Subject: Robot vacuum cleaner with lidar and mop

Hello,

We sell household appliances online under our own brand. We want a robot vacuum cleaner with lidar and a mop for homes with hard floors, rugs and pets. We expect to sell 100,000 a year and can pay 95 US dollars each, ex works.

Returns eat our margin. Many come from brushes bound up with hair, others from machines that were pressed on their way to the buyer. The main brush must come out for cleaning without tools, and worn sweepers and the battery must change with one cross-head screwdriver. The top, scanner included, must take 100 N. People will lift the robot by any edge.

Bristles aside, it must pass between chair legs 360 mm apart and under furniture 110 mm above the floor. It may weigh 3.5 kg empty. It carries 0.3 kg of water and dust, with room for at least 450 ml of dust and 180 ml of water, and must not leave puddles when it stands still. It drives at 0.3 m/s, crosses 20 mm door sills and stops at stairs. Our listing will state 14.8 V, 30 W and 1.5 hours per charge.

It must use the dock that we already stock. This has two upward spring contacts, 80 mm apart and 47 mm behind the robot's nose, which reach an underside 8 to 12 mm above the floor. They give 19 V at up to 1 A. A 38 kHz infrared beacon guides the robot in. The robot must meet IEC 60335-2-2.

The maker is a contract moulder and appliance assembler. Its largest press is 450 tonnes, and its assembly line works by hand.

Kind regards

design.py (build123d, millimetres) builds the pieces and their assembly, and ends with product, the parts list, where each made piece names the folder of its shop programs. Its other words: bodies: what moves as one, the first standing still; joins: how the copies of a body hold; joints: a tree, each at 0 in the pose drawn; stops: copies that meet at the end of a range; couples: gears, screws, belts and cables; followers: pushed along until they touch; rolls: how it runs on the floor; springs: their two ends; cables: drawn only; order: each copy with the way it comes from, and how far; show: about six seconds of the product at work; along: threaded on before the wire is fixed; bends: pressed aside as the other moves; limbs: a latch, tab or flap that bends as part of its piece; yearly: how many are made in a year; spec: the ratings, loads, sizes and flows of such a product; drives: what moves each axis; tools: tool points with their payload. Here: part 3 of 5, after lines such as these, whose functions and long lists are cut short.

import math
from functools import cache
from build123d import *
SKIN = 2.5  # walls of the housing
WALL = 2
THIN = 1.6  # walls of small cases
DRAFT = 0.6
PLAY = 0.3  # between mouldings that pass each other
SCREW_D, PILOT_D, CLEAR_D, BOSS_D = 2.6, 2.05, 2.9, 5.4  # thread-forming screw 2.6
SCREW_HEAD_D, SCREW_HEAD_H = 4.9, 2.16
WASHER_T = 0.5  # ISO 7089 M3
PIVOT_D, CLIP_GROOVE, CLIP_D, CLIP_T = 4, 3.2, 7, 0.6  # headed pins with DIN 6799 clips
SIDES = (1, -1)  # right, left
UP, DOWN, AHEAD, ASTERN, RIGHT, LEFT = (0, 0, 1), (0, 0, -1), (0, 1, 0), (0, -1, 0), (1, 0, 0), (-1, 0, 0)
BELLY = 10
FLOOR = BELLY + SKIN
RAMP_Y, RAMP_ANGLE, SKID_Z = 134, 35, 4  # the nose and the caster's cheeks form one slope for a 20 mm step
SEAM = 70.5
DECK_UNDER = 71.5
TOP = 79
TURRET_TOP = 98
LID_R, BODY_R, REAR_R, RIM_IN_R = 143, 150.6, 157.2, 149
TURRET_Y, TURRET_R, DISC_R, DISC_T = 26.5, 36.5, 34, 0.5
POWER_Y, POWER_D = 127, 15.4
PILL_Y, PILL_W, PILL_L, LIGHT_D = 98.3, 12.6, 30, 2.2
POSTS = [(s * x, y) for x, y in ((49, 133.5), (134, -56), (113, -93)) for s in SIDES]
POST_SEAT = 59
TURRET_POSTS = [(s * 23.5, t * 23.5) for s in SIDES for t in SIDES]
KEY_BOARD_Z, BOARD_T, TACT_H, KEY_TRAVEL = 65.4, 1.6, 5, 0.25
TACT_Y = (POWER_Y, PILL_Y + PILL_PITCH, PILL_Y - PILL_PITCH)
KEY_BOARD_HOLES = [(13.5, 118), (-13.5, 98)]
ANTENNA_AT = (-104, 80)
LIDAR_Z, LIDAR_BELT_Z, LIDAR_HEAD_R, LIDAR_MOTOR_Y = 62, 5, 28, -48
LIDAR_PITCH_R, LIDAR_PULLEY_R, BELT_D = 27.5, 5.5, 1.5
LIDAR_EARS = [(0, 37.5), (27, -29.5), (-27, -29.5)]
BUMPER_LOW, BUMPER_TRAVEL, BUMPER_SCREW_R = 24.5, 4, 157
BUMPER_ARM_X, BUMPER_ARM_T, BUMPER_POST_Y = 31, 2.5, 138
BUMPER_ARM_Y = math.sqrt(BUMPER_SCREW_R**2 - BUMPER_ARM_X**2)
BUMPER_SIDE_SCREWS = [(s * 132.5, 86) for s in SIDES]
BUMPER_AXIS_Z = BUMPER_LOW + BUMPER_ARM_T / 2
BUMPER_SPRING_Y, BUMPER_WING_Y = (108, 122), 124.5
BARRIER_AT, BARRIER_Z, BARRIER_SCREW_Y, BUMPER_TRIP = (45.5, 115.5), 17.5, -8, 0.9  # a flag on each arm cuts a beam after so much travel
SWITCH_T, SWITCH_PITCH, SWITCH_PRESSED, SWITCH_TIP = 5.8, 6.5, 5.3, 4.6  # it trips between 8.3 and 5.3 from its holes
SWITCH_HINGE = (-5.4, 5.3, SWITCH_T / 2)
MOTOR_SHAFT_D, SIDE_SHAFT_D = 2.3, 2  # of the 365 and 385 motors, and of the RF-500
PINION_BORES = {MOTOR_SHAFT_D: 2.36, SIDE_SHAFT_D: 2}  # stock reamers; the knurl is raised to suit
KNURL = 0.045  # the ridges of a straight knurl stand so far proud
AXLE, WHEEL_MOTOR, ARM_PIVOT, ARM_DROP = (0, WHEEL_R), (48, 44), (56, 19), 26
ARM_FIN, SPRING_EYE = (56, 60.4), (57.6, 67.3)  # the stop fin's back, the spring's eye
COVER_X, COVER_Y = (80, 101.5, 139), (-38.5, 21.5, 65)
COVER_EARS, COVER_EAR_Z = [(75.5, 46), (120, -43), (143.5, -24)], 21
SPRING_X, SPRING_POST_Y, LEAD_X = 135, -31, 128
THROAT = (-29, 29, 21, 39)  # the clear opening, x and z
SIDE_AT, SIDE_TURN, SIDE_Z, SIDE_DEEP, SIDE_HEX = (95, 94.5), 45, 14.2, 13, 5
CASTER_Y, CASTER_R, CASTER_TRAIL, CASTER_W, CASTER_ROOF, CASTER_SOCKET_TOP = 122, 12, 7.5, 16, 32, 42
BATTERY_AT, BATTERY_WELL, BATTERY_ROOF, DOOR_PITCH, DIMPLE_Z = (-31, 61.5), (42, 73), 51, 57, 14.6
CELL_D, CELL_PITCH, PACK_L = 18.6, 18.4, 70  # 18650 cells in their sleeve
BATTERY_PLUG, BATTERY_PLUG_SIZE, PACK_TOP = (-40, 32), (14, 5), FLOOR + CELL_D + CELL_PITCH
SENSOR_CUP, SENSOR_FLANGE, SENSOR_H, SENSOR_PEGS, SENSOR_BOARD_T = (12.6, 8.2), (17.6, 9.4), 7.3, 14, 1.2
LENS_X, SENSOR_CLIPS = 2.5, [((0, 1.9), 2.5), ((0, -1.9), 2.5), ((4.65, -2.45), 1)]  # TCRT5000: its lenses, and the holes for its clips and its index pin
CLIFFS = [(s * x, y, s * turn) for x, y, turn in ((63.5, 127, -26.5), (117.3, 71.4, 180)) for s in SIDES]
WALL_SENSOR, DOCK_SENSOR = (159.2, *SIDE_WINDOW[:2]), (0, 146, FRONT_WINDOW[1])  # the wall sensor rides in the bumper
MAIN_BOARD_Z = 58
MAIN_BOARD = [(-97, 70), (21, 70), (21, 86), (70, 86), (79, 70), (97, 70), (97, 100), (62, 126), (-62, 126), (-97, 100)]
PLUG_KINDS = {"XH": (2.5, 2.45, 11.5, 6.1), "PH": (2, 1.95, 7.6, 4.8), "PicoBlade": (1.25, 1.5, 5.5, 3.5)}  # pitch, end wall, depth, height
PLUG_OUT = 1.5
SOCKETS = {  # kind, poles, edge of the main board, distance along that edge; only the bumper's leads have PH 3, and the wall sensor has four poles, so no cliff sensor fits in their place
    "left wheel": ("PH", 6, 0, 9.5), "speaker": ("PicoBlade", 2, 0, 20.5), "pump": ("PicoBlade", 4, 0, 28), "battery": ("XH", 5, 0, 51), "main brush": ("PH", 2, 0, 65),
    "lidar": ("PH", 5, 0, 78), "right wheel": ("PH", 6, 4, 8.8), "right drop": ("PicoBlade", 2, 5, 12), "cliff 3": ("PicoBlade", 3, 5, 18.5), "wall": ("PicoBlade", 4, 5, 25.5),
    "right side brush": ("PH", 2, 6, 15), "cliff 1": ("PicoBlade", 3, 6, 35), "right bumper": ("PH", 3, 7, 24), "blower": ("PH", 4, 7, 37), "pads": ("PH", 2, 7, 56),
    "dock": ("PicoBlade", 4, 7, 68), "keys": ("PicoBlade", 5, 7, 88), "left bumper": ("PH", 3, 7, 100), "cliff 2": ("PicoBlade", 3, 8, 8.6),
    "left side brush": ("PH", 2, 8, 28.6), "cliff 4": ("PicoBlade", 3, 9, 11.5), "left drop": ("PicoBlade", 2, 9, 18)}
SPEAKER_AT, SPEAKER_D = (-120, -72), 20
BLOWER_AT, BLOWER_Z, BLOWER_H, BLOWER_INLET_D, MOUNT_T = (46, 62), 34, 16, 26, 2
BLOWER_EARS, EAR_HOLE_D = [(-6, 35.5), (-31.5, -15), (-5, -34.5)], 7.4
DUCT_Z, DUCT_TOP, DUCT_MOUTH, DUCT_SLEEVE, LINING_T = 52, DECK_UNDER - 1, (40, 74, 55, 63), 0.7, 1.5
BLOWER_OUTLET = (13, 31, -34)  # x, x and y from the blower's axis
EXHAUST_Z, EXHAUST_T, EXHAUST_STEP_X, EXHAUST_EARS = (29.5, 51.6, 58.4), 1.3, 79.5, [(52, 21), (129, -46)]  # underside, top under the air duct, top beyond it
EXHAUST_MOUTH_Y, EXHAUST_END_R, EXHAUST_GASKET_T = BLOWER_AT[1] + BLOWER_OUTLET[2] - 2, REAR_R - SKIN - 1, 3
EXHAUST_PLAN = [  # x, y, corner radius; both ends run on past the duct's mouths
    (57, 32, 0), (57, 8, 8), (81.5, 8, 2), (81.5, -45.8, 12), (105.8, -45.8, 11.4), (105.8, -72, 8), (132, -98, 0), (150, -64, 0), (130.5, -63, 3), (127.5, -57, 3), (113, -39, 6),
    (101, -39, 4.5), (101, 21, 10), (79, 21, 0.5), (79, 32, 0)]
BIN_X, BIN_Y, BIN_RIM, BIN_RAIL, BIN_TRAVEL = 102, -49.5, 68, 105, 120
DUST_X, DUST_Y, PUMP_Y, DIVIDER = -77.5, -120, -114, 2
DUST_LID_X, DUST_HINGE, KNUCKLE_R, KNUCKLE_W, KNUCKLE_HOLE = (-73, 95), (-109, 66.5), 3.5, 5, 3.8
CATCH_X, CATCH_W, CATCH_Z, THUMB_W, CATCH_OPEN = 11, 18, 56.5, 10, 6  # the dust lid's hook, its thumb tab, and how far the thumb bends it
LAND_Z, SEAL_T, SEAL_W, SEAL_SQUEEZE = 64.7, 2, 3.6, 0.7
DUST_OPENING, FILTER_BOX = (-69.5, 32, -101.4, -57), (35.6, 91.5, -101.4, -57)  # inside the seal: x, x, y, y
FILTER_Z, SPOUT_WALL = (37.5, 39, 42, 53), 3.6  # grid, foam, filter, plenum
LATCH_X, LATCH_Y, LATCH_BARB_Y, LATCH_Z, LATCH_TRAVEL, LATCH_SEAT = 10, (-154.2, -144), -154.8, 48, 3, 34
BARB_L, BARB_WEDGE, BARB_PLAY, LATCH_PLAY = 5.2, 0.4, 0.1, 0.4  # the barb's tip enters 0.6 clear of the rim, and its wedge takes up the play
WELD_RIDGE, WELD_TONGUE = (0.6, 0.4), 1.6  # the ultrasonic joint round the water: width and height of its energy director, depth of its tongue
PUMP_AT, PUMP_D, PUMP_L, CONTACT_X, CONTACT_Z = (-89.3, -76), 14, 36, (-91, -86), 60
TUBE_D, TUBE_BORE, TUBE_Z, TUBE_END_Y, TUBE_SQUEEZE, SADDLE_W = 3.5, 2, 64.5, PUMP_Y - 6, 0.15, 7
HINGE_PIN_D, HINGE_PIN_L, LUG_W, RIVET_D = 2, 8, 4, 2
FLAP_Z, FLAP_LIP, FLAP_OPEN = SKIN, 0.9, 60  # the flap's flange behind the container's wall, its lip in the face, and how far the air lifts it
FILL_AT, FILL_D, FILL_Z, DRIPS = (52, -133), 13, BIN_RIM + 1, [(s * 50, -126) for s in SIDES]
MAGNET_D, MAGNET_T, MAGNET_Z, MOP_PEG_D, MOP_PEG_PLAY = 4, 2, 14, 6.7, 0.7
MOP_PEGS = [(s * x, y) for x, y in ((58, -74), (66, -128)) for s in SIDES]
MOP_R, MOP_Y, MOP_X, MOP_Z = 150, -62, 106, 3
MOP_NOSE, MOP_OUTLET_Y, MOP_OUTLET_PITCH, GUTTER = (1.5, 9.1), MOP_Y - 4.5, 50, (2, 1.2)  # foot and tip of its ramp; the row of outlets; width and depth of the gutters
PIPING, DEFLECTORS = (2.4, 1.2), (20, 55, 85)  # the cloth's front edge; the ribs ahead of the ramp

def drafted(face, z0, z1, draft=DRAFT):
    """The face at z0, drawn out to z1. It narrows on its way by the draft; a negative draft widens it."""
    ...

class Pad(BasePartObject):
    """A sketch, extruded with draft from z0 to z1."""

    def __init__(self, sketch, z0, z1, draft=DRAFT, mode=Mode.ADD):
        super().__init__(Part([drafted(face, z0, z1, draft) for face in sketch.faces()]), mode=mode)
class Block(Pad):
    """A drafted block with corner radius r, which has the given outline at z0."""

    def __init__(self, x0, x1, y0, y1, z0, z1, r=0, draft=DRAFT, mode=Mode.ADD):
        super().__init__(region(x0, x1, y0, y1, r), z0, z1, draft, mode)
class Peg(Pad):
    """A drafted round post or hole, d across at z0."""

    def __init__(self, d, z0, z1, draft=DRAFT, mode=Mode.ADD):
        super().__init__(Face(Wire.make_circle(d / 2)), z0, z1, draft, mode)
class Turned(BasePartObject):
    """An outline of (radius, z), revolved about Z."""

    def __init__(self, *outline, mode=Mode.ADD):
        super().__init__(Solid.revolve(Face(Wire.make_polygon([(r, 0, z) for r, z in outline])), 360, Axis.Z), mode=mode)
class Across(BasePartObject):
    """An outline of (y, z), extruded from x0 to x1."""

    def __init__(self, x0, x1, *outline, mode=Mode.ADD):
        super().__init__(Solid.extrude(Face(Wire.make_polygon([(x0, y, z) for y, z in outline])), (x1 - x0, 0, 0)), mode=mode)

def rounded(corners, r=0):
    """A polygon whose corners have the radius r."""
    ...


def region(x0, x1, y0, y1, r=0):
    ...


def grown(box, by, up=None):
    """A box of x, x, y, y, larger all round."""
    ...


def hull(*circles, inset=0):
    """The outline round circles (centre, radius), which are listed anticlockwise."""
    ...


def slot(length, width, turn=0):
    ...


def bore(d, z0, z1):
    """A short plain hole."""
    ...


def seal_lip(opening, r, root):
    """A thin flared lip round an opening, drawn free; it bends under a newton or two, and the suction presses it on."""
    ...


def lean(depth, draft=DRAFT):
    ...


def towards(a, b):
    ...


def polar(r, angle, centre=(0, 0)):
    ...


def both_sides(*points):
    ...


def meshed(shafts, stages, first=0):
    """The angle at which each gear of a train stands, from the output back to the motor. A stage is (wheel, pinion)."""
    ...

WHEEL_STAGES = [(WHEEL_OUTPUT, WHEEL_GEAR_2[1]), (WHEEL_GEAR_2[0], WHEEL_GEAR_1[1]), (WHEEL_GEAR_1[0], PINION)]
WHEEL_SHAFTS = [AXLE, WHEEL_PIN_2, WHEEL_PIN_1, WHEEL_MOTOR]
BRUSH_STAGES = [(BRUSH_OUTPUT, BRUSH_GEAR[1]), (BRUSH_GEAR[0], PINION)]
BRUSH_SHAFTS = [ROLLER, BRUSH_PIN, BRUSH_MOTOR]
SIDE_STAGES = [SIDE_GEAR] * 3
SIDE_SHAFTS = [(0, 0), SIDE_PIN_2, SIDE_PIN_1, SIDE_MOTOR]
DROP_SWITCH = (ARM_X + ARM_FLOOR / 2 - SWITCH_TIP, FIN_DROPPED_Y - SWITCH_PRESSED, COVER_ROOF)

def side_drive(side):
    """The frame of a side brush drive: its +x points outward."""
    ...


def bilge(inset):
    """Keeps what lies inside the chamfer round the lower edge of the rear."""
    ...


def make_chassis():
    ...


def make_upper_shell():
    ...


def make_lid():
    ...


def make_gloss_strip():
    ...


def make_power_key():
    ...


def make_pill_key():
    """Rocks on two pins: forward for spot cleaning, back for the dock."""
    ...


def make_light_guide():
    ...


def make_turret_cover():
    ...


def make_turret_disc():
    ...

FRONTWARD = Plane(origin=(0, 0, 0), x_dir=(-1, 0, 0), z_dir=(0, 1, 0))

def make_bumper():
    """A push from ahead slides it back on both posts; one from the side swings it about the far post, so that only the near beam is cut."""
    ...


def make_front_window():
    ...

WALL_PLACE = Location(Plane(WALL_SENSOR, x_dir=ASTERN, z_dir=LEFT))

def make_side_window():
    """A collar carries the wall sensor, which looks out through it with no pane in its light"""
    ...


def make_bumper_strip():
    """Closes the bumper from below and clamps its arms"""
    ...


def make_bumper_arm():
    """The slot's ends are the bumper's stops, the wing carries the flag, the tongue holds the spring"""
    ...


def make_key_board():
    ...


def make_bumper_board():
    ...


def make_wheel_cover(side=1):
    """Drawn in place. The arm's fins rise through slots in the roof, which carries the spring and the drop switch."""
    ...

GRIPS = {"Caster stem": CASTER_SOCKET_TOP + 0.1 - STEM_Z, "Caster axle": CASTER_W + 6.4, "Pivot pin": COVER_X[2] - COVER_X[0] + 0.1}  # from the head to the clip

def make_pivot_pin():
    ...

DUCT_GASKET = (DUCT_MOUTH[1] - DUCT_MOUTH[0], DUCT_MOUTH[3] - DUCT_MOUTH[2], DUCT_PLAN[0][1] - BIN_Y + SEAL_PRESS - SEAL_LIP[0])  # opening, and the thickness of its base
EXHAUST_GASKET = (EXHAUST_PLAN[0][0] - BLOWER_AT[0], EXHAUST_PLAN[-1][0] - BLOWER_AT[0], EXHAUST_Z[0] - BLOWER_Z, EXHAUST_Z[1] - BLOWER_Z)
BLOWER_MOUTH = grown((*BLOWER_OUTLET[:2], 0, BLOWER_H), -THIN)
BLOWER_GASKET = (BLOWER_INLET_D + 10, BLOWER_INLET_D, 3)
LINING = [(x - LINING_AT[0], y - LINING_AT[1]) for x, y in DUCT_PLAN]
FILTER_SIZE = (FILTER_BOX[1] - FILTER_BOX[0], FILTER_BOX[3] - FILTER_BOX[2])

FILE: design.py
FILTER_AT = (sum(FILTER_BOX[:2]) / 2, sum(FILTER_BOX[2:]) / 2)
PREFILTER = (FILTER_SIZE[0] - 0.5, FILTER_SIZE[1] - 0.5, FILTER_Z[2] - FILTER_Z[1])
SEAL_AT = ((DUST_OPENING[0] + FILTER_BOX[1]) / 2, FILTER_AT[1])
SEAL_SIZE = (FILTER_BOX[1] - DUST_OPENING[0] + 2 * SEAL_W, FILTER_SIZE[1] + 2 * SEAL_W)
SEAL_WINDOWS = [(x0 - SEAL_AT[0], x1 - SEAL_AT[0], y0 - SEAL_AT[1], y1 - SEAL_AT[1]) for x0, x1, y0, y1 in (DUST_OPENING, FILTER_BOX)]
BATTERY_PAD = (30, 50, 2)


def make_duct_lining():
    with BuildPart() as lining:
        extrude(rounded(LINING, 2.5), LINING_T)
    return lining.part


def make_lid_seal():
    """Runs round the dust opening and round the filter box, so that no air passes the filter by."""
    with BuildPart() as seal:
        with BuildSketch():
            RectangleRounded(*SEAL_SIZE, 2)
            for window in SEAL_WINDOWS:
                add(region(*window, 1), mode=Mode.SUBTRACT)
        extrude(amount=SEAL_T)
    return seal.part


def make_duct_gasket():
    """A soft lip, so that the container latches under a thumb; it buttons into the duct's mouth."""
    w, h, base = DUCT_GASKET
    opening = (-w / 2, w / 2, -h / 2, h / 2)
    with BuildPart() as gasket:
        Block(*grown(opening, 2.4), 0, base, 3.4, 0)
        Block(*grown(opening, DUCT_SLEEVE + 0.1), 0, -THIN, 1.1 + DUCT_SLEEVE, 0)
        Block(*grown(opening, DUCT_SLEEVE + 0.6), -THIN, -THIN - 0.8, 1.6 + DUCT_SLEEVE, 30)
        Block(*opening, -THIN - 1, base, 1, 0, Mode.SUBTRACT)
        add(seal_lip(opening, 1, base))
    return gasket.part


def exhaust_plan(inset=0):
    with BuildSketch() as plan:
        Polygon(*[corner[:2] for corner in EXHAUST_PLAN], align=None)
        for x, y, r in EXHAUST_PLAN:
            if r:
                fillet(plan.vertices().sort_by_distance((x, y))[0], r)
        if inset:
            offset(amount=-inset)
    return plan.sketch


def exhaust_ears():
    with BuildSketch() as ears:
        for ear, root in zip(EXHAUST_EARS, ((58, 19), (121.5, -51))):
            add(hull((ear, 3.6), (root, 3.6)))
        add(exhaust_plan(EXHAUST_T / 2), mode=Mode.SUBTRACT)
        with Locations(*EXHAUST_EARS):
            Circle(CLEAR_D / 2, mode=Mode.SUBTRACT)
    return ears.sketch


def exhaust_limits(z0, z1):
    """The room between the blower's mouth and the grille."""
    with BuildSketch() as plan:
        Circle(EXHAUST_END_R)
        add(region(0, 170, -170, EXHAUST_MOUTH_Y), mode=Mode.INTERSECT)
    return drafted(plan.sketch.face(), z0, z1, 0.52)


def exhaust_body(inset):
    """Low where it passes under the air duct."""
    foot, low, high = EXHAUST_Z[0] + EXHAUST_T, *EXHAUST_Z[1:]
    with BuildPart() as body:
        Pad(exhaust_plan(inset), foot, high - inset, 0.52)
        Block(0, EXHAUST_STEP_X + inset, 0, 40, low - inset, TOP, draft=-0.52, mode=Mode.SUBTRACT)
    return body.part


def make_exhaust_duct():
    """A hood that leads the air from the blower past the brush deck and the wheel to the right-hand grille, so that none blows on the floor."""
    foot = EXHAUST_Z[0] + EXHAUST_T
    with BuildPart() as duct:
        add(exhaust_body(0))
        add(exhaust_body(EXHAUST_T), mode=Mode.SUBTRACT)
        add(exhaust_limits(foot, TOP), mode=Mode.INTERSECT)
        Pad(exhaust_ears(), foot, foot + THIN, 0)
    return duct.part


def make_exhaust_floor():
    with BuildPart() as floor:
        Pad(exhaust_plan(), 0, EXHAUST_T, 0)
        add(exhaust_limits(0, EXHAUST_T), mode=Mode.INTERSECT)
        Pad(exhaust_ears(), 0, EXHAUST_T, 0)
    return floor.part


def make_exhaust_gasket():
    with BuildPart() as gasket:
        with BuildSketch():
            add(region(*EXHAUST_GASKET, 1))
            add(region(*BLOWER_MOUTH, 1), mode=Mode.SUBTRACT)
        extrude(amount=EXHAUST_GASKET_T)
    return gasket.part


def make_blower_gasket():
    outer, inner, thickness = BLOWER_GASKET
    with BuildPart() as gasket:
        with BuildSketch():
            Circle(outer / 2)
            Circle(inner / 2, mode=Mode.SUBTRACT)
        extrude(amount=thickness)
    return gasket.part


def foam_pad(w, l, thickness):
    with BuildPart() as pad:
        with BuildSketch():
            RectangleRounded(w, l, 2)
        extrude(amount=thickness)
    return pad.part


def make_prefilter():
    return foam_pad(*PREFILTER)


def make_battery_pad():
    return foam_pad(*BATTERY_PAD)


def make_blower_mount():
    """Two of them hold each ear of the blower."""
    inner, neck = BOSS_D / 2, EAR_HOLE_D / 2
    with BuildPart() as mount:
        Turned((inner, 0), (4.7, 0), (4.6, MOUNT_T), (neck, MOUNT_T), (neck - 0.05, MOUNT_T + 0.9), (inner, MOUNT_T + 0.9))
    return mount.part


def rearward(x, y, z):
    return Location(Plane((x, y, z), x_dir=RIGHT, z_dir=ASTERN))


def bin_front(z):
    return BIN_Y - lean(BIN_RIM - z, 0.52)


FLAP_PLACE = rearward(0, bin_front(sum(THROAT[2:]) / 2), 0)


def bin_plan(inset=0, half=BIN_X):
    with BuildSketch() as plan:
        add(rounded([(inset - half, BIN_Y - inset), (inset - half, -180), (half - inset, -180), (half - inset, BIN_Y - inset)], 7.6 - inset))
        Circle(REAR_R - inset, mode=Mode.INTERSECT)
    return plan.sketch


def water_room(inset=0):
    wall, cut = DIVIDER + inset, Mode.SUBTRACT
    with BuildSketch() as water:
        add(bin_plan(SKIN + inset))
        add(region(DUST_X - wall, 120, DUST_Y - wall, 0, 2.5 + wall), mode=cut)
        add(region(-120, 0, PUMP_Y - wall, 0), mode=cut)
        add(region(-LATCH_X - 0.5 - wall, LATCH_X + 0.5 + wall, -170, LATCH_Y[1] + LATCH_PLAY + wall, wall), mode=cut)
        fillet(water.vertices().sort_by(Axis.X)[-1], 2.5 - inset)
    return water.sketch


def bin_rooms():
    """Dust and filters in front (660 ml), a dry pocket for the pump and one for the latch, and water round the rear (215 ml)."""
    dry = (region(DUST_X, 110, DUST_Y, 0, 3), region(-110, DUST_X - DIVIDER, PUMP_Y, 0, 3), region(-LATCH_X - 0.5, LATCH_X + 0.5, -170, LATCH_Y[1] + LATCH_PLAY))
    return [*[bin_plan(SKIN) & room for room in dry], water_room()]


def spout(y0, y1):
    """The frame round the air outlet. It belongs to the container's top, and is welded into a notch of the container."""
    x0, x1, z0, _ = DUCT_MOUTH
    Block(x0 - SPOUT_WALL, x1 + SPOUT_WALL, y0, y1, BIN_RIM, z0 - SPOUT_WALL, draft=0.52)


def saddle(y0, y1):
    """Closes the divider over the air tube in the same way."""
    Block(PUMP_AT[0] - SADDLE_W / 2, PUMP_AT[0] + SADDLE_W / 2, y0, y1, BIN_RIM, TUBE_Z, draft=0.52)


def tube_seat(mode):
    with Locations(Plane.XZ), Locations((PUMP_AT[0], TUBE_Z)):
        Peg(TUBE_D - 2 * TUBE_SQUEEZE, -PUMP_Y - 1, -PUMP_Y + 3, 0, mode)


@cache
def bin_notches():
    """Openings from the rim down: for the spout, the latch, the air tube and the dust lid's hook."""
    with BuildPart() as notches:
        spout(BIN_Y - 4, BIN_Y + 2)
        Block(1.5 - LATCH_X, LATCH_X - 1.5, -165, LATCH_Y[0], LATCH_Z, 80, draft=-DRAFT)
        saddle(PUMP_Y - 3, PUMP_Y + 1)
        tube_seat(Mode.ADD)
        with BuildPart():
            x0, x1 = CATCH_X - CATCH_W / 2 - PLAY, CATCH_X + CATCH_W / 2 + PLAY
            Across(x0 - 1, x1 + 1, (BIN_Y + 0.15, CATCH_Z), (BIN_Y + 3.3, CATCH_Z), (BIN_Y + 4.4, BIN_RIM), (BIN_Y + 0.03, BIN_RIM))
            Block(x0, x1, BIN_Y - 1, BIN_Y + 6, CATCH_Z, BIN_RIM, draft=-DRAFT, mode=Mode.INTERSECT)
        Block(CATCH_X - THUMB_W / 2 - PLAY, CATCH_X + THUMB_W / 2 + PLAY, BIN_Y + 3, BIN_Y + 7, CATCH_Z, BIN_RIM, draft=-DRAFT)  # the thumb tab rises here
    return notches.part


def make_container():
    cut = Mode.SUBTRACT
    x0, x1, z0, z1 = THROAT
    with BuildPart() as tub:
        Pad(bin_plan(), BIN_RIM, BELLY, 0.52)
        bilge(0)
        with BuildPart(mode=cut):
            for room in bin_rooms():
                Pad(room, BIN_RIM, FLOOR, 0.52)
            bilge(SKIN)
        Block(CATCH_X - CATCH_W / 2 - 2.4, CATCH_X + CATCH_W / 2 + 2.4, BIN_Y - 1, BIN_Y + 6, BIN_RIM, CATCH_Z)  # the dust lid's hook catches under these two ears
        add(bin_notches(), mode=cut)
        with Locations(FLAP_PLACE):
            Block(x0 - 1, x1 + 1, z0 - 1, z1 - 1, -1, SKIN + 1, 3, 0, cut)  # inlet
            Block(x0 - 1.9, x1 + 1.9, z0 - 1.9, z1 - 0.1, -1, FLAP_LIP, 3.9, 0, cut)
        with Locations(Plane.XZ), Locations(*[(x, CONTACT_Z) for x in CONTACT_X]):
            bore(RIVET_D + 0.05, -BIN_Y - 1, -BIN_Y + 4)
        with Locations((0, sum(LATCH_Y) / 2)):  # seat of the latch's spring
            Block(-4, 4, -5.5, 6, LATCH_SEAT, FLOOR, draft=-DRAFT)
            Peg(3.8, LATCH_SEAT, LATCH_Z - LATCH_TRAVEL, 1)
            Block(-2.3, 2.3, -3.2, 4.6, BELLY, LATCH_SEAT - WALL, 1, mode=cut)
        with Locations(PUMP_AT):
            Peg(PUMP_D + 2.9, FLOOR + 10, FLOOR, -DRAFT)
            Block(-10.5, 10.5, -5, 5, FLOOR + 10, FLOOR, draft=-DRAFT)
            Peg(PUMP_D + 0.1, FLOOR, FLOOR + 10, -0.52, cut)
        with Locations(*MOP_PEGS):
            Peg(MOP_PEG_D + 3.5, MAGNET_Z + MAGNET_T + THIN, FLOOR, -DRAFT)
            Peg(MOP_PEG_D + MOP_PEG_PLAY, BELLY, MAGNET_Z, mode=cut)
            bore(MAGNET_D + 0.1, MAGNET_Z, MAGNET_Z + MAGNET_T)
        with Locations(*DRIPS):
            bore(5, BELLY, FLOOR)
    return tub.part


def make_container_top():
    """Welded on all round. Its edges are the rails on which the container slides; a well takes the dust lid and its seal, and a box under it the filters."""
    cut = Mode.SUBTRACT
    (x0, x1), (y, z), (b0, b1, rear, front) = (DUST_LID_X[0] - PLAY, DUST_LID_X[1] + PLAY), DUST_HINGE, FILTER_BOX
    well, trough = bin_rooms()[0] & region(x0 - THIN, x1 + THIN, DUST_Y, 0), z - KNUCKLE_R - PLAY
    plug = lambda grow: hull((FILL_AT, FILL_D / 2 + 2.4 + grow), ((FILL_AT[0] - 14, FILL_AT[1]), 4.5 + grow))
    with BuildPart() as top:
        Pad(bin_plan(0, BIN_RAIL), BIN_RIM, BIN_RIM + WALL, 2)
        Pad(well, BIN_RIM, LAND_Z - THIN, 0.52)
        Pad(well & region(-110, 110, DUST_Y, rear - 1), BIN_RIM, trough - THIN, 0.52)
        Block(b0 - THIN, b1 + THIN, rear - THIN, front + THIN, LAND_Z, FILTER_Z[0], 2.5, 0.52)
        spout(front, BIN_Y)
        for a, b in ((x0 - LUG_W, x0), (x1, x1 + LUG_W)):
            Block(a, b, y - 3, y + 3, BIN_RIM, z - 3)
        Block(x0, x1, DUST_Y + THIN, BIN_Y - SKIN - 1.2, LAND_Z, TOP, 1, -DRAFT, cut)
        Block(x0, x1, DUST_Y + THIN, y + KNUCKLE_R + PLAY, trough, LAND_Z, 1, 0, cut)
        Block(x0, x1, front, 0, BIN_RIM, TOP, draft=0, mode=cut)
        Block(*DUST_OPENING, LAND_Z, trough, 1, 0, cut)
        Block(*FILTER_BOX, LAND_Z, FILTER_Z[1], 1, 0.52, cut)
        with Locations(FILTER_AT), GridLocations(13.4, 14.2, 4, 3):
            Block(-5.8, 5.8, -6.2, 6.2, FILTER_Z[0], FILTER_Z[1], 1, 0, cut)
        Block(*DUCT_MOUTH[:2], front - 1, BIN_Y + 1, *DUCT_MOUTH[2:], draft=0, mode=cut)
        with Locations(Plane.YZ), Locations(DUST_HINGE):
            bore(HINGE_PIN_D, x0 - LUG_W, x1 + LUG_W)
        with BuildPart():  # all round the water, a tongue locates it and traps the flash
            Pad(water_room(0.05), BIN_RIM, BIN_RIM - WELD_TONGUE, 1)
            Pad(water_room(1.3), BIN_RIM, BIN_RIM - WELD_TONGUE, -1, cut)
        with BuildPart():  # and an energy director of 60 degrees melts into the wall
            wide, high = WELD_RIDGE
            Pad(water_room(-(DIVIDER + wide) / 2), BIN_RIM, BIN_RIM - high, 30)
            Pad(water_room(-(DIVIDER - wide) / 2), BIN_RIM, BIN_RIM - high, -30, cut)
        Pad(plug(1.5), BIN_RIM, FILL_Z - WALL, 2)  # the plug lies flush
        Pad(plug(0), FILL_Z, TOP, -2, cut)
        with Locations(FILL_AT):
            Peg(FILL_D + 3, FILL_Z - WALL, FILL_Z - 3, 2)
            bore(FILL_D, FILL_Z, FILL_Z - 3)
        Block(-6.3, 6.3, LATCH_BARB_Y - BARB_PLAY, LATCH_Y[0] + BARB_L + BARB_PLAY, BIN_RIM, TOP, draft=0, mode=cut)  # the latch's barb rises here
        saddle(PUMP_Y - DIVIDER, PUMP_Y)
        tube_seat(cut)
        with Locations(PUMP_AT):
            Block(-0.7, 0.7, 3, 7.5, FLOOR + PUMP_L + 0.1, BIN_RIM, draft=-DRAFT)  # keeps the pump in its cup
            with Locations((0, 14)):
                bore(2, BIN_RIM, BIN_RIM + WALL)  # the pump draws its air here
    return top.part


def catch_outline():
    """The dust lid's hook, from its root down its outer face."""
    return [(BIN_Y + out, z) for out, z in ((2.87, BIN_RIM), (3, CATCH_Z - 0.1), (4, CATCH_Z - 0.1), (4, CATCH_Z - 0.5), (3, CATCH_Z - 3), (1.9, CATCH_Z - 3), (1.6, BIN_RIM))]

def make_dust_lid():
    """Opens when the container is out: a thumb presses the tab on its hook, and lifts it by that tab."""
    cut = Mode.SUBTRACT
    (x0, x1), (y, z), edge = DUST_LID_X, DUST_HINGE, LAND_Z + SEAL_T - SEAL_SQUEEZE
    with BuildPart() as lid:
        Block(x0, x1, y, BIN_Y - 0.1, BIN_RIM, BIN_RIM + WALL, draft=0)
        with BuildPart():  # the rib that presses the seal
            Block(*grown((DUST_OPENING[0], *FILTER_BOX[1:]), SEAL_W / 2 + 0.7), BIN_RIM, edge, 2.5, 3)
            for window in (DUST_OPENING, FILTER_BOX):
                Block(*grown(window, SEAL_W / 2 - 0.7), BIN_RIM, edge, 1.2, -3, cut)
        Block(x0, x1, y, y + THIN, BIN_RIM, z - 2.9)
        for a, b in ((x0, x0 + KNUCKLE_W), (x1 - KNUCKLE_W, x1)):
            with Locations(Plane.YZ), Locations(DUST_HINGE):
                Peg(2 * KNUCKLE_R, a, b, 0)
            Block(a, b, y, y + KNUCKLE_R, z, BIN_RIM, draft=0)
        with Locations(Plane.YZ), Locations(DUST_HINGE):  # blind, so that the pins lie shut in between them and the container's walls
            bore(HINGE_PIN_D + 0.1, x0, x0 + KNUCKLE_HOLE)
            bore(HINGE_PIN_D + 0.1, x1 - KNUCKLE_HOLE, x1)
        for x in (FILTER_BOX[0] + 1.2, FILTER_BOX[1] - 1.2):  # they hold the filter down against the suction
            Block(x - 0.6, x + 0.6, FILTER_AT[1] - 15, FILTER_AT[1] + 13, FILTER_Z[3] + 0.1, BIN_RIM, draft=-0.52)
        hook, (a, b) = catch_outline(), (CATCH_X - CATCH_W / 2, CATCH_X + CATCH_W / 2)
        Block(a, b, BIN_Y - 1, hook[0][0], BIN_RIM, BIN_RIM + WALL, draft=0)
        with BuildPart():
            Across(a, b, *hook)
            Block(a, b, BIN_Y, BIN_Y + 6, BIN_RIM, CATCH_Z - 4, mode=Mode.INTERSECT)
        a, b, foot = CATCH_X - THUMB_W / 2, CATCH_X + THUMB_W / 2, CATCH_Z - 3
        Block(a, b, BIN_Y + 2.5, BIN_Y + 8.4, foot, foot + 1.5)
        Block(a, b, BIN_Y + 6.9, BIN_Y + 8.4, foot, foot + 8)
    return lid.part


def make_inlet_flap():
    """A rubber frame that buttons into the container's inlet, with a flap that the air lifts; z points to the rear."""
    x0, x1, z0, z1 = THROAT
    cut = Mode.SUBTRACT
    with BuildPart() as flap:
        Block(x0 - 1.8, x1 + 1.8, z0 - 1.8, z1 - 0.2, FLAP_LIP, 0.1, 3.8, 0)
        Block(x0 - 1.25, x1 + 1.25, z0 - 1.25, z1 - 0.75, FLAP_Z, FLAP_LIP, 3.25, 0)
        Block(x0 - 2.5, x1 + 2.5, z0 - 2.5, z1 + 0.5, FLAP_Z, FLAP_Z + 1.2, 4, 0)
        Block(x0 + 0.5, x1 - 0.5, z0 + 0.5, z1 - 2.5, 0, FLAP_Z + 0.4, 1.5, 0, cut)
        with BuildSketch() as slit:
            add(region(x0 + 0.5, x1 - 0.5, z0 + 0.5, z1 - 2.5, 1.5))
            add(region(x0 + 1.7, x1 - 1.7, z0 + 1.7, z1, 1), mode=cut)
        extrude(slit.sketch, FLAP_Z + 1.2, mode=cut)
    return flap.part


def make_latch():
    """A finger presses it down; z points to the rear, y is up."""
    front, rear, barb = -LATCH_Y[1], -LATCH_Y[0], -LATCH_BARB_Y
    with BuildPart() as latch:
        Block(-LATCH_X, LATCH_X, LATCH_Z, BIN_RIM, rear, front, 1.5)
        Block(WALL - LATCH_X, LATCH_X - WALL, LATCH_Z + WALL, BIN_RIM - WALL, rear, front + WALL, 1, mode=Mode.SUBTRACT)
        for x in (-5, 0, 5):  # the barb, with its lead-in, is three ribs
            Across(x - 1, x + 1, (BIN_RIM - 1, rear), (BIN_RIM, barb), (SEAM, barb), (SEAM + 2.2, barb - BARB_WEDGE), (SEAM + 2.2, rear - 0.6), (SEAM - 0.4, rear - BARB_L), (BIN_RIM - 1, rear - BARB_L))
    return latch.part


def make_fill_plug():
    """Its bead snaps under the neck."""
    r = FILL_D / 2
    with BuildPart() as plug:
        Turned((0, 1), (r + 2, 1), (r + 2.1, 0), (r + 0.25, 0), (r + 0.25, -3), (r + 0.6, -3.4), (r - 0.4, -4.8), (r - 1.3, -4.8), (r - 1.4, 0), (0, 0))
        Block(-r - 8, 0, -3, 3, 0, 1, 2, 5)  # pull tab
        bore(0.3, 0, 1)  # vent: air that warms in the tank leaves here and doesn't press the water out
    return plug.part


def mop_plan(inset=0, ahead=0):
    with BuildSketch() as plan:
        add(region(inset - MOP_X, MOP_X - inset, -170, MOP_Y + ahead))
        Circle(MOP_R - inset, mode=Mode.INTERSECT)
    return plan.sketch


def make_mop_plate():
    """Its nose is a ramp for steps. Gutters lead the water from the nozzles to four outlets along the cloth's leading edge."""
    cut = Mode.SUBTRACT
    face, (foot, tip), (wide, deep) = MOP_Z + SKIN, MOP_NOSE, GUTTER
    run = lambda rise: rise / math.tan(math.radians(RAMP_ANGLE))
    front, top = MOP_Y + 1 + run(tip - foot), BELLY - PLAY
    with BuildPart() as plate:
        Pad(mop_plan(0, 1), MOP_Z, face, 2)
        Pad(mop_plan(6, 4), face, top, 1)
        Pad(mop_plan(7.4, 5), face, BELLY, -1, cut)
        with BuildPart():
            Across(-MOP_X - 1, MOP_X + 1, (MOP_Y, face), (MOP_Y, foot), (MOP_Y + 1, foot), (front, tip), (front, top), (front - 3, top), (front - 3 - run(top - face), face))
            Block(-MOP_X - 1, MOP_X + 1, MOP_Y - 1, front + 1, foot, top, mode=Mode.INTERSECT)
        Block(4 - MOP_X, MOP_X - 4, MOP_Y - PIPING[0], MOP_Y, MOP_Z, MOP_Z + PIPING[1], draft=0, mode=cut)
        with Locations(*MOP_PEGS):
            Peg(MOP_PEG_D, MAGNET_Z - 0.1, face, -DRAFT)  # the pegs take the drag, the magnets in them the weight
            bore(MAGNET_D + 0.1, MAGNET_Z, MAGNET_Z - MAGNET_T)
            Peg(3.6, MOP_Z, MAGNET_Z - MAGNET_T - THIN, mode=cut)
        for x, y in DRIPS:
            with Locations((x, y)):
                bore(6, face - deep, face)
            Block(x - wide / 2, x + wide / 2, y, MOP_OUTLET_Y, face - deep, face, draft=0, mode=cut)
            with Locations((x, MOP_OUTLET_Y)):
                Pad(slot(MOP_OUTLET_PITCH + wide, wide), face - deep, face, 0, cut)
                with Locations(*both_sides((MOP_OUTLET_PITCH / 2, 0))):
                    bore(wide, MOP_Z, face)
    return plate.part


def make_mop_cloth():
    """Its elastic hem is pulled over the plate's sides and rear, and its piped front edge is tucked into a groove behind the ramp; its pile is as the floor presses it."""
    with BuildPart() as cloth:
        Pad(mop_plan(-1), 0, MOP_Z + SKIN + 1, 0)
        Pad(mop_plan(0, 1), MOP_Z, MOP_Z + SKIN, 0, Mode.SUBTRACT)
        Pad(mop_plan(3, 1), MOP_Z + SKIN, BELLY, 0, Mode.SUBTRACT)
        Block(4.5 - MOP_X, MOP_X - 4.5, MOP_Y - PIPING[0], MOP_Y, MOP_Z, MOP_Z + PIPING[1], draft=0)
    return cloth.part


# ---------------------------------------------------------------- bought parts

def pan_screw(d, length, head_d, head_h, point):
    with BuildPart() as screw:
        Turned((0, head_h), (0.33 * head_d, head_h), (head_d / 2, 0.55 * head_h), (head_d / 2, 0), (d / 2, 0), (d / 2, point - length), (max(d / 2 - point, 0.1 * d), -length), (0, -length))
        with Locations(Rotation(0, 0, 0), Rotation(0, 0, 90)):
            Block(-0.26 * head_d, 0.26 * head_d, -0.3, 0.3, head_h, 0.4 * head_h, draft=0, mode=Mode.SUBTRACT)
    return screw.part


def make_tapping_screw(length=8):
    return pan_screw(SCREW_D, length, SCREW_HEAD_D, SCREW_HEAD_H, 0.8 * SCREW_D)


def make_switch_screw():
    return pan_screw(1.6, 10, 3, 1.33, 1.28)


def make_motor_screw():
    return pan_screw(2.5, 5, 5, 2.1, 0.3)


def make_small_motor_screw():
    return pan_screw(2, 4, 4, 1.6, 0.24)


def knurl(d, z0, z1, count):
    with PolarLocations(0, count):
        Block(0, d / 2 + KNURL, -0.08, 0.08, z0, z1, draft=0)


def make_dowel(d=2, length=14):
    with BuildPart() as dowel:
        Turned((0, 0), (0.4 * d, 0), (d / 2, 0.1 * d), (d / 2, length - 0.1 * d), (0.4 * d, length), (0, length))
    return dowel.part


def make_magnet():
    with BuildPart() as magnet:
        Peg(MAGNET_D, 0, MAGNET_T, 0)
        chamfer(magnet.edges().filter_by(GeomType.CIRCLE), 0.15)
    return magnet.part


def make_hinge_pin():
    """The grooved half bites in the lug, the plain half is the journal."""
    with BuildPart() as pin:
        add(make_dowel(HINGE_PIN_D, HINGE_PIN_L))
        knurl(HINGE_PIN_D, 0.3, LUG_W - 0.3, 6)
    return pin.part


def make_ring(inner=3.2, outer=7, length=WASHER_T):
    with BuildPart() as ring:
        Turned((inner / 2, 0), (outer / 2, 0), (outer / 2, length), (inner / 2, length))
    return ring.part


def make_clip():
    with BuildPart() as clip:
        add(make_ring(CLIP_GROOVE, CLIP_D, CLIP_T))
        Block(0, CLIP_D, -1.35, 1.35, 0, CLIP_T, draft=0, mode=Mode.SUBTRACT)
    return clip.part


MOTOR_THREAD_L = 4
MOTORS = {  # can, length, boss, its height, shaft, its length, screw pitch, thread
    "wheel": (27.7, 32.6, 10, 2, MOTOR_SHAFT_D, 8, 16, 2.5), "brush": (27.7, 37.8, 10, 2, MOTOR_SHAFT_D, 12, 16, 2.5), "side": (32, 19.5, 6, 1.2, SIDE_SHAFT_D, 7, 17, 2)}


def make_motor(kind="brush"):
    """The front lies on z = 0, the shaft points to +z."""
    d, length, boss_d, boss_h, shaft_d, _, pitch, thread = MOTORS[kind]
    r = d / 2
    with BuildPart() as motor:
        Turned((shaft_d / 2 + 0.02, boss_h), (boss_d / 2, boss_h), (boss_d / 2, 0), (r - 0.7, 0), (r, -0.7), (r, 4 - length), (r - 0.5, 4 - length), (r - 0.5, -length),
               (boss_d / 2, -length), (boss_d / 2, -length - 1), (shaft_d / 2 + 0.02, -length - 1))
        with Locations((pitch / 2, 0), (-pitch / 2, 0)):
            bore(thread, 0, -MOTOR_THREAD_L)
        with Locations((d / 3, 0), (-d / 3, 0)):
            Block(-0.2, 0.2, -1.4, 1.4, -length, -length - 3, draft=0)  # terminals; plus on the one at -x turns the shaft anticlockwise, seen from its end
    return motor.part


def make_motor_shaft(kind="brush"):
    _, length, _, _, shaft_d, shaft_l, _, _ = MOTORS[kind]
    with BuildPart() as shaft:
        Turned((0, shaft_l), (shaft_d / 2 - 0.2, shaft_l), (shaft_d / 2, shaft_l - 0.2), (shaft_d / 2, -length - 1), (0, -length - 1))
        knurl(PINION_BORES[shaft_d], shaft_l - 4.8, shaft_l - 1, 8)
        Peg(PINION_BORES[shaft_d] + 0.01, shaft_l - 4.8, shaft_l - 3.8, 0)  # the knurl's run-out centres the pinion
        if kind == "wheel":  # the encoder's magnet disc
            Turned((0, -length), (shaft_d / 2, -length), (shaft_d / 2, -length - 3.2), (6, -length - 3.2), (6, -length - 5.6), (0, -length - 5.6))
    return shaft.part


def make_encoder_board():
    """Sits on the wheel motor's terminals, with two Hall sensors beside the magnet disc."""
    d, length = MOTORS["wheel"][:2]
    with BuildPart() as board:
        Turned((5.2, -length - 1), (d / 2 - 0.7, -length - 1), (d / 2 - 0.7, -length - 2.4), (5.2, -length - 2.4))
        with Locations((d / 3, 0), (-d / 3, 0)):
            Block(-0.2, 0.2, -1.4, 1.4, -length, -length - 3, draft=0, mode=Mode.SUBTRACT)
        with Locations(Rotation(0, 0, 45), Rotation(0, 0, 135)):
            Block(6.8, 8.3, -2, 2, -length - 2.4, -length - 5.4, draft=0)
    return board.part


def make_lidar_base():
    with BuildPart() as base:
        Pad(hull(((0, 0), 32), ((0, LIDAR_MOTOR_Y), 14)), 0, WALL, 0)
        for ear in LIDAR_EARS:
            Pad(hull(((0, 0), 12), (ear, 4)), 0, WALL, 0)
        Peg(20, WALL, 10, 0)  # carries the bearing, the induction coil and the optical link
        with Locations(*LIDAR_EARS):
            bore(CLEAR_D, 0, WALL)
        with Locations((0, LIDAR_MOTOR_Y)):
            Peg(24.4, 0, -12.3, 0)  # motor
            bore(2.04, -4, WALL)
        Block(-22, -12, -8, 4, 0, -4, draft=0)  # socket
    return base.part


def make_lidar_head():
    r, z = LIDAR_PITCH_R, LIDAR_BELT_Z
    with BuildPart() as head:
        Turned((10.03, WALL + 0.4), (r + 0.6, WALL + 0.4), (r + 0.6, z - 1), (r - BELT_D / 2, z - 0.8), (r - BELT_D / 2, z + 0.8), (LIDAR_HEAD_R, z + 1), (LIDAR_HEAD_R, 30), (LIDAR_HEAD_R - 1, 31),
               (0, 31), (0, 10.1), (10.03, 10.1))
        Block(-17, 17, 19, 30, 17.5, 27, draft=0, mode=Mode.SUBTRACT)
        with Locations(FRONTWARD):
            for x, d in ((-10, 6), (8, 8.5)):  # laser and lens
                with Locations((x, 22.2)):
                    Peg(d, 19, 23, 0)
    return head.part


def make_lidar_pulley():
    r, z = LIDAR_PULLEY_R, LIDAR_BELT_Z
    with BuildPart() as pulley:
        Turned((0, -3.9), (1, -3.9), (1, WALL + 0.4), (r + 0.6, WALL + 0.4), (r + 0.6, z - 1), (r - BELT_D / 2, z - 0.8), (r - BELT_D / 2, z + 0.8), (r + 0.6, z + 1), (r + 0.6, z + 2), (0, z + 2))
    return pulley.part


def make_lidar_belt():
    with BuildPart() as belt:
        path = hull(((0, 0), LIDAR_PITCH_R), ((0, LIDAR_MOTOR_Y), LIDAR_PULLEY_R)).outer_wire()
        with BuildSketch(Plane(path @ 0, z_dir=path % 0)) as cord:
            Circle(BELT_D / 2)
        sweep(cord.sketch, path)
    return belt.part


def make_blower_housing():
    """Air enters on top and leaves to the rear; the brushless motor and its driver hang below."""
    cut = Mode.SUBTRACT
    x0, x1, end = BLOWER_OUTLET
    with BuildPart() as blower:
        for inset, mode in ((0, Mode.ADD), (THIN, cut)):
            with BuildSketch() as spiral:
                with Locations((1.5, 1)):
                    Circle(29.5 - inset)
                add(region(x0 + inset, x1 - inset, end - inset, 1))
            Pad(spiral.sketch, inset, BLOWER_H - inset, 0, mode)
        bore(BLOWER_INLET_D, BLOWER_H - THIN, BLOWER_H)
        Peg(30, 0, -14, 0)
        Block(-17, 17, -17, 17, -14, -15.6, 6, 0)
        bore(3.06, -10, THIN)
        for ear in BLOWER_EARS:
            Pad(hull((polar(18, towards((0, 0), ear)), 6), (ear, 5.4)), 0, THIN, 0)
            with Locations(ear):
                Peg(10.8, 0, WALL, 0)
                bore(EAR_HOLE_D, 0, WALL)
    return blower.part


def make_blower_impeller():
    with BuildPart() as impeller:
        Turned((0, -9.9), (1.5, -9.9), (1.5, THIN + 0.4), (23, THIN + 0.4), (23, 3.2), (5, 3.2), (3, 8), (0, 8))
        Turned((BLOWER_INLET_D / 2, 14), (BLOWER_INLET_D / 2, 12.6), (23, 9), (23, 10.2))
        with PolarLocations(17.5, 9), Locations(Rotation(0, 0, -45)):
            Block(-0.5, 0.5, -5.5, 5.5, 3, 10.4, draft=0)
    return impeller.part


def make_battery():
    """Four 18650 cells and their protection board in a sleeve; z runs along the cells."""
    with BuildPart() as pack:
        with BuildSketch():
            with GridLocations(CELL_PITCH, CELL_PITCH, 2, 2):
                Circle(CELL_D / 2)
            Rectangle(33, 33)
        extrude(amount=PACK_L / 2, both=True)
        x, z = BATTERY_PLUG[0] - BATTERY_AT[0], BATTERY_AT[1] - BATTERY_PLUG[1]
        Block(x - 7.5, x + 7.5, 10, (CELL_D + CELL_PITCH) / 2, z - 3, z + 3, draft=0)  # carries the five contact pads
    return pack.part


def make_battery_contacts():
    """Five sprung pins, as the pack presses them in by 1; z = 0 lies under the well's roof."""
    w, l = BATTERY_PLUG_SIZE
    with BuildPart() as block:
        Block(-w / 2, w / 2, -l / 2, l / 2, 0, 6, draft=0)
        Block(-w / 2 - 1.5, w / 2 + 1.5, -l / 2 - 1, l / 2 + 1, 0, -0.8, draft=0)
        for s in SIDES:  # snap arms
            for x in (-5, 5):
                Across(x - 1.5, x + 1.5, (s * l / 2, WALL), (s * (l / 2 + 0.55), WALL), (s * l / 2, WALL + 2))
        with GridLocations(2.5, 1, 5, 1):
            Peg(1.2, -0.8, PACK_TOP - BATTERY_ROOF, 0)
    return block.part


def make_filter():
    """Pleated HEPA paper in a frame whose foam edge seals in the box; the edge is left as it sits"""
    w, l = (size - 2 * lean(LAND_Z - FILTER_Z[3], 0.52) + 0.06 for size in FILTER_SIZE)
    high = FILTER_Z[3] - FILTER_Z[2]
    with BuildPart() as cassette:
        Block(-w / 2, w / 2, -l / 2, l / 2, high, 0, 1, 0.52)
        Block(1.5 - w / 2, w / 2 - 1.5, 1.5 - l / 2, l / 2 - 1.5, 0, high, draft=0, mode=Mode.SUBTRACT)
        folds = [((l - 2) * (k / 24 - 0.5), 0.5 + (high - 3) * (k % 2)) for k in range(25)]
        Across(1 - w / 2, w / 2 - 1, *folds, *[(y, z + 2) for y, z in folds[::-1]])
        Block(-1, 1, 1 - l / 2, l / 2 - 1, high - 2, high, draft=0)
        Block(-0.8, 0.8, -11, 11, high, high + 10, draft=0)  # pull tab, in line with the air
        Block(-1.5, 1.5, -11, 11, high + 8.5, high + 10, draft=0)
    return cassette.part


def make_speaker():
    r = SPEAKER_D / 2
    with BuildPart() as speaker:
        Turned((r - 1.5, 0), (r, 0), (r, 1.2), (r - 2, 2.4), (5, 2.4), (5, 4), (0, 4), (0, 0.8), (3, 1.4))
    return speaker.part


def make_air_pump():
    with BuildPart() as pump:
        Turned((0, 0), (PUMP_D / 2, 0), (PUMP_D / 2, 22), (PUMP_D / 2 + 0.7, 22), (PUMP_D / 2 + 0.7, PUMP_L), (1.1, PUMP_L), (1.1, PUMP_L + 3), (1.25, PUMP_L + 3),
               (1, PUMP_L + 5), (0.6, PUMP_L + 5), (0.6, 30), (0, 30))
    return pump.part


def make_air_tube():
    """From the pump's barbed nipple through the divider to the air over the water; the saddle squeezes it all round."""
    x, y = PUMP_AT
    with BuildPart() as tube:
        with BuildLine(Plane.YZ.offset(x)) as way:
            FilletPolyline((y, FLOOR + PUMP_L + 1), (y, TUBE_Z), (TUBE_END_Y, TUBE_Z), radius=10)
        with BuildSketch(Plane((x, y, FLOOR + PUMP_L + 1))) as wall:
            Circle(TUBE_D / 2)
            Circle(TUBE_BORE / 2, mode=Mode.SUBTRACT)
        sweep(wall.sketch, way.line)
    return tube.part


def duckbill(r, root, tip):
    """Two lips that lie together until the pressure behind them parts them."""
    with BuildPart() as bill:
        Peg(2 * r, root, tip, 0)
        Across(-r, r, (-r, root), (r, root), (0.35, tip), (-0.35, tip), mode=Mode.INTERSECT)
        Across(-0.6 * r, 0.6 * r, (-0.5 * r, root), (0.5 * r, root), (0.03, tip), (-0.03, tip), mode=Mode.SUBTRACT)
    return bill.part


def make_drip_nozzle():
    """A barb holds it in the floor. It opens at 2 kPa, and a full tank presses with 0.6; z = 0 is the container's underside."""
    with BuildPart() as nozzle:
        Turned((1.3, SKIN + 1.2), (2.3, SKIN + 1.2), (3, SKIN + 0.2), (2.7, SKIN), (2.7, 0), (4, 0), (4, -1.2), (1, -1.2))
        add(duckbill(2, -1.2, -4.5))
    return nozzle.part


def make_air_valve():
    """In the end of the air tube; it keeps the water from the pump."""
    r = TUBE_BORE / 2 + 0.1
    with BuildPart() as valve:
        Turned((0.6, -2.5), (r - 0.2, -2.5), (r, -2), (r, 0), (TUBE_D / 2, 0), (TUBE_D / 2, 0.6), (0.6, 0.6))
        add(duckbill(1.3, 0.6, 3.4))
    return valve.part


def make_contact_rivet():
    """As set; the pump's lead is soldered to its tail."""
    with BuildPart() as rivet:
        Turned((0, -0.4), (1.9, -0.4), (1.9, 0), (RIVET_D / 2, 0), (RIVET_D / 2, SKIN + 0.02), (1.5, SKIN + 0.02), (1.5, SKIN + 0.6), (0.6, SKIN + 0.8), (0.6, 4.5), (0, 4.5))
    return rivet.part


def make_spring_contacts():
    """Two sprung pins, as the container presses them in by 1, in a block whose flanges lie behind the wall; z points to the rear."""
    half = (CONTACT_X[1] - CONTACT_X[0]) / 2
    with BuildPart() as block:
        Block(-half - 2.45, half + 2.45, -2, 2, -4, -0.5, draft=0)
        Block(-half - 4, half + 4, -2, 2, -4, -2.8, draft=0)
        with Locations((half, 0), (-half, 0)):
            Peg(1, -6.4, 0, 0)
    return block.part


def make_socket(kind="PH", poles=2):
    """A side-entry socket with the lead's keyed plug in it. Its mouth lies at the origin and looks along -y."""
    pitch, end, depth, high = PLUG_KINDS[kind]
    half = pitch * (poles - 1) / 2 + end
    with BuildPart() as socket:
        Block(-half, half, 0, depth, 0, high, draft=0)
        Block(0.6 - half, half - 0.6, 0.75 * depth, depth, 0.6, high, draft=0, mode=Mode.SUBTRACT)
        Block(0.4 - half, half - 0.4, -PLUG_OUT, 0, 0.4, high - 0.4, draft=0)
        Block(-0.4, 0.4, 0, 0.5 * depth, high - 0.4, high, draft=0, mode=Mode.SUBTRACT)  # keyway
    return socket.part


def make_antenna():
    with BuildPart() as antenna:
        Block(-15, 15, -5, 5, 0, 0.5, 1, 0)
    return antenna.part


def make_reflex_sensor():
    """TCRT5000: an infrared diode and a phototransistor side by side; z = 0 is the board."""
    with BuildPart() as sensor:
        Block(-5.1, 5.1, -2.9, 2.9, 0, 4.8, 0.5, 0)
        with Locations(*both_sides((LENS_X, 0))):
            Turned((0, 4.8), (1.5, 4.8), (1.5, 6.2), (0.8, 7), (0, 7))
        for (x, y), d in SENSOR_CLIPS:
            with Locations((x, -y)):
                Peg(d - 0.3, 0, -0.9 * d, 0)
    return sensor.part


def make_dock_receiver():
    """IRM-H638T; z = 0 is the board."""
    with BuildPart() as receiver:
        Block(-2.5, 2.5, -2, 2, 0, 2, 0.3, 0)
        Turned((0, 2), (1.8, 2), (1.6, 3), (0.8, 3.8), (0, 4))
        with GridLocations(2.54, 5.4, 2, 2):
            Block(-0.25, 0.25, -0.7, 0.7, 0, 0.4, draft=0)
    return receiver.part


def make_light_barrier():
    """ITR9608: the beam crosses a slot of 5, 8.2 above the board."""
    with BuildPart() as barrier:
        Block(-6.5, 6.5, -3, 3, 0, 10.2, draft=0)
        Block(-2.5, 2.5, -3, 3, 2.7, 10.2, draft=0, mode=Mode.SUBTRACT)
    return barrier.part


def make_tact_switch():
    with BuildPart() as body:
        Block(-3, 3, -3, 3, 0, 3.5, draft=0)
        with GridLocations(7.4, 4.5, 2, 2):
            Block(-0.8, 0.8, -0.35, 0.35, 0, 0.3, draft=0)
        bore(3.7, 2.7 - KEY_TRAVEL, 3.5)
    return body.part


def make_tact_button():
    with BuildPart() as button:
        Peg(3.5, 2.7, TACT_H, 0)
    return button.part


def make_microswitch():
    """Lies on its broad side; the lever is at +y, the terminals at -y."""
    with BuildPart() as case:
        Block(-6.4, 6.4, -1.5, 5, 0, SWITCH_T, 0.4, 0)
        with Locations((SWITCH_PITCH / 2, 0), (-SWITCH_PITCH / 2, 0)):
            bore(2, 0, SWITCH_T)
        with Locations(SWITCH_HINGE):
            bore(1.3, -1.7, 1.7)
        with Locations(*[(x, 0, SWITCH_T / 2) for x in (-5.08, 0, 5.08)]):
            Block(-0.25, 0.25, -5, -1.5, -0.6, 0.6, draft=0)
    return case.part


def make_microswitch_lever():
    with BuildPart() as lever:
        with Locations(Location(SWITCH_HINGE, (0, 0, 12.5))):
            Peg(1.2, -1.6, 1.6, 0)
            Block(0, 10.8, -0.15, 0.15, -1.6, 1.6, draft=0)
    return lever.part


# ---------------------------------------------------------------- places

# Close wound; the free length is inside the hooks, and the rear hook is wider. Round the post and through the eye they reach 8 beyond the fitted length
WHEEL_SPRING = dict(wire=0.7, outer=6, active_coils=63, free_length=55, initial_tension=2, fitted_length=SPRING_EYE[0] - 2.8 - (SPRING_POST_Y + 3.5), ends="hooks")
BUMPER_SPRING = dict(wire=0.35, outer=5.6, active_coils=7, free_length=22, fitted_length=BUMPER_SPRING_Y[1] - BUMPER_SPRING_Y[0], ends="closed")
LATCH_SPRING = dict(wire=0.45, outer=6, active_coils=7, free_length=19, fitted_length=LATCH_Z - LATCH_SEAT, ends="closed")


def coil(spring):
    return make_ring(spring["outer"] - 2 * spring["wire"], spring["outer"], spring["fitted_length"])


def make_wheel_spring():
    return coil(WHEEL_SPRING)


def make_bumper_spring():
    return coil(BUMPER_SPRING)


def make_latch_spring():
    return coil(LATCH_SPRING)


def at(point, z=0, turn=0):
    return Location((*point, z), (0, 0, turn))


def under(point, z, turn=0):
    """Upside down: a screw's head, or a motor's shaft, points to the floor."""
    return at(point, z, turn) * Rotation(180, 0, 0)


def sideways(side, x, point=(0, 0), turn=0, way=1):
    """On a shaft across the robot at (y, z); the piece's z points outward, or with way = -1 inward."""
    return Location(Plane((side * x, *point), x_dir=(0, *polar(1, turn)), z_dir=(side * way, 0, 0)))


def switch_place(side):
    """A drop switch on its peg and boss, with the lever's tip outward."""
    x, y, z = DROP_SWITCH
    return Location((x, y, z)) if side > 0 else Location((-x, y, z + SWITCH_T), (0, 180, 0))


def face_screws(centre, turn, kind):
    return [polar(t * MOTORS[kind][6] / 2, turn, centre) for t in SIDES]


def socket_place(socket, outline=MAIN_BOARD, z=MAIN_BOARD_Z):
    a, b = outline[socket[2]], outline[(socket[2] + 1) % len(outline)]
    return at(polar(socket[3], towards(a, b), a), z + BOARD_T, towards(a, b))


def sockets(kind, poles):
    return [socket_place(socket) for socket in SOCKETS.values() if socket[:2] == (kind, poles)]


SWITCHES = [switch_place(s) for s in SIDES]
BARRIERS = [at(p, BARRIER_Z) for p in both_sides(BARRIER_AT)]
SENSORS = [*[at((x, y), BELLY, turn) for x, y, turn in CLIFFS], WALL_PLACE]
DOCK_PLACE = rearward(*DOCK_SENSOR)

if __name__ == "__main__":
    screw = {length: make_tapping_screw(length) for length in (6, 8, 10, 12)}
    motor_screw, small_screw, washer, pin = make_motor_screw(), make_small_motor_screw(), make_ring(), make_dowel()
    part = cache(lambda make, *sizes: make(*sizes))
    wheel_turn, brush_turn, side_turn = meshed(WHEEL_SHAFTS, WHEEL_STAGES), meshed(BRUSH_SHAFTS, BRUSH_STAGES), meshed(SIDE_SHAFTS, SIDE_STAGES)
    turret, lidar, blower, caster = at((0, TURRET_Y)), at((0, TURRET_Y), LIDAR_Z), at(BLOWER_AT, BLOWER_Z), at((0, CASTER_Y))
    side_drives, side_lid = [side_drive(s) for s in SIDES], SIDE_DEEP + THIN
    brushes = [drive * at((0, 0), -SIDE_Z) for drive in side_drives]

    posts, arms = both_sides((BUMPER_ARM_X, BUMPER_POST_Y)), both_sides((BUMPER_ARM_X, BUMPER_ARM_Y))
    post_top, spring_posts = BUMPER_LOW + BUMPER_ARM_T + 0.2, both_sides((SPRING_X, SPRING_POST_Y))
    cheeks, switch_tops = GRIPS["Caster axle"] / 2, [at((s * (DROP_SWITCH[0] - SWITCH_PITCH / 2), DROP_SWITCH[1]), DROP_SWITCH[2] + SWITCH_T) for s in SIDES]
    assembly = Compound(children=[
        Location() * make_chassis(),  # Chassis-1
        Location() * make_upper_shell(),  # Upper shell-1
        *[under(p, POST_SEAT - WALL) * screw[10] for p in POSTS],  # Shell screw
        Location() * make_lid(),  # Lid-1
        Location() * make_gloss_strip(),  # Gloss strip-1
        at((0, POWER_Y)) * make_power_key(),  # Power key-1
        at((0, PILL_Y)) * make_pill_key(),  # Pill key-1
        at((0, PILL_Y)) * make_light_guide(),  # Light guide-1
        at((0, 0), KEY_BOARD_Z) * make_key_board(),  # Key board-1
        *[at((0, y), KEY_BOARD_Z + BOARD_T) * part(make_tact_switch) for y in TACT_Y],  # Tact switch
        *[at((0, y), KEY_BOARD_Z + BOARD_T) * part(make_tact_button) for y in TACT_Y],  # Tact button
        *[under(p, KEY_BOARD_Z) * screw[8] for p in KEY_BOARD_HOLES],  # Key board screw
        under(ANTENNA_AT, DECK_UNDER, 52) * make_antenna(),  # Antenna-1
        turret * make_turret_cover(),  # Turret cover-1
        at((0, TURRET_Y), TURRET_TOP - DISC_T) * make_turret_disc(),  # Turret disc-1
        *[turret * under(p, DECK_UNDER) * screw[10] for p in TURRET_POSTS],  # Turret screw
        lidar * make_lidar_base(),  # Lidar base-1
        lidar * make_lidar_head(),  # Lidar head-1
        lidar * at((0, LIDAR_MOTOR_Y)) * make_lidar_pulley(),  # Lidar pulley-1
        lidar * at((0, 0), LIDAR_BELT_Z) * make_lidar_belt(),  # Lidar belt-1
        *[lidar * under(p, 0) * screw[8] for p in LIDAR_EARS],  # Lidar screw
        Location() * make_bumper(),  # Bumper-1
        Location() * make_front_window(),  # Front window-1
        Location() * make_side_window(),  # Side window-1
        Location() * make_bumper_strip(),  # Bumper strip-1
        *[Location((s * BUMPER_ARM_X, 0, BUMPER_AXIS_Z), (0, 90 - 90 * s, 0)) * part(make_bumper_arm) for s in SIDES],  # Bumper arm
        *[under(p, BUMPER_LOW - WALL) * screw[10] for p in arms + BUMPER_SIDE_SCREWS],  # Bumper screw
        *[rearward(s * BUMPER_ARM_X, BUMPER_SPRING_Y[1], BUMPER_AXIS_Z) * part(make_bumper_spring) for s in SIDES],  # Bumper spring
        *[at(p, post_top) * washer for p in posts],  # Guide washer
        *[at(p, post_top + WASHER_T) * screw[8] for p in posts],  # Guide screw
        *[place * part(make_bumper_board) for place in BARRIERS],  # Bumper board
        *[place * at((0, 0), SENSOR_BOARD_T) * part(make_light_barrier) for place in BARRIERS],  # Light barrier
        *[place * at((0, BARRIER_SCREW_Y), SENSOR_BOARD_T) * screw[6] for place in BARRIERS],  # Barrier screw
        *[place * part(make_microswitch) for place in SWITCHES],  # Microswitch
        *[place * part(make_microswitch_lever) for place in SWITCHES],  # Switch lever
        *[place * part(make_switch_screw) for place in switch_tops],  # Switch screw
        Location() * make_wheel_cover(),  # Right wheel cover-1
        Location() * make_wheel_cover(-1),  # Left wheel cover-1
        *[at(p, COVER_EAR_Z + WALL) * screw[8] for p in both_sides(*COVER_EARS)],  # Cover screw
        *[sideways(s, COVER_X[2], ARM_PIVOT, way=-1) * part(make_pivot_pin) for s in SIDES],  # Pivot pin
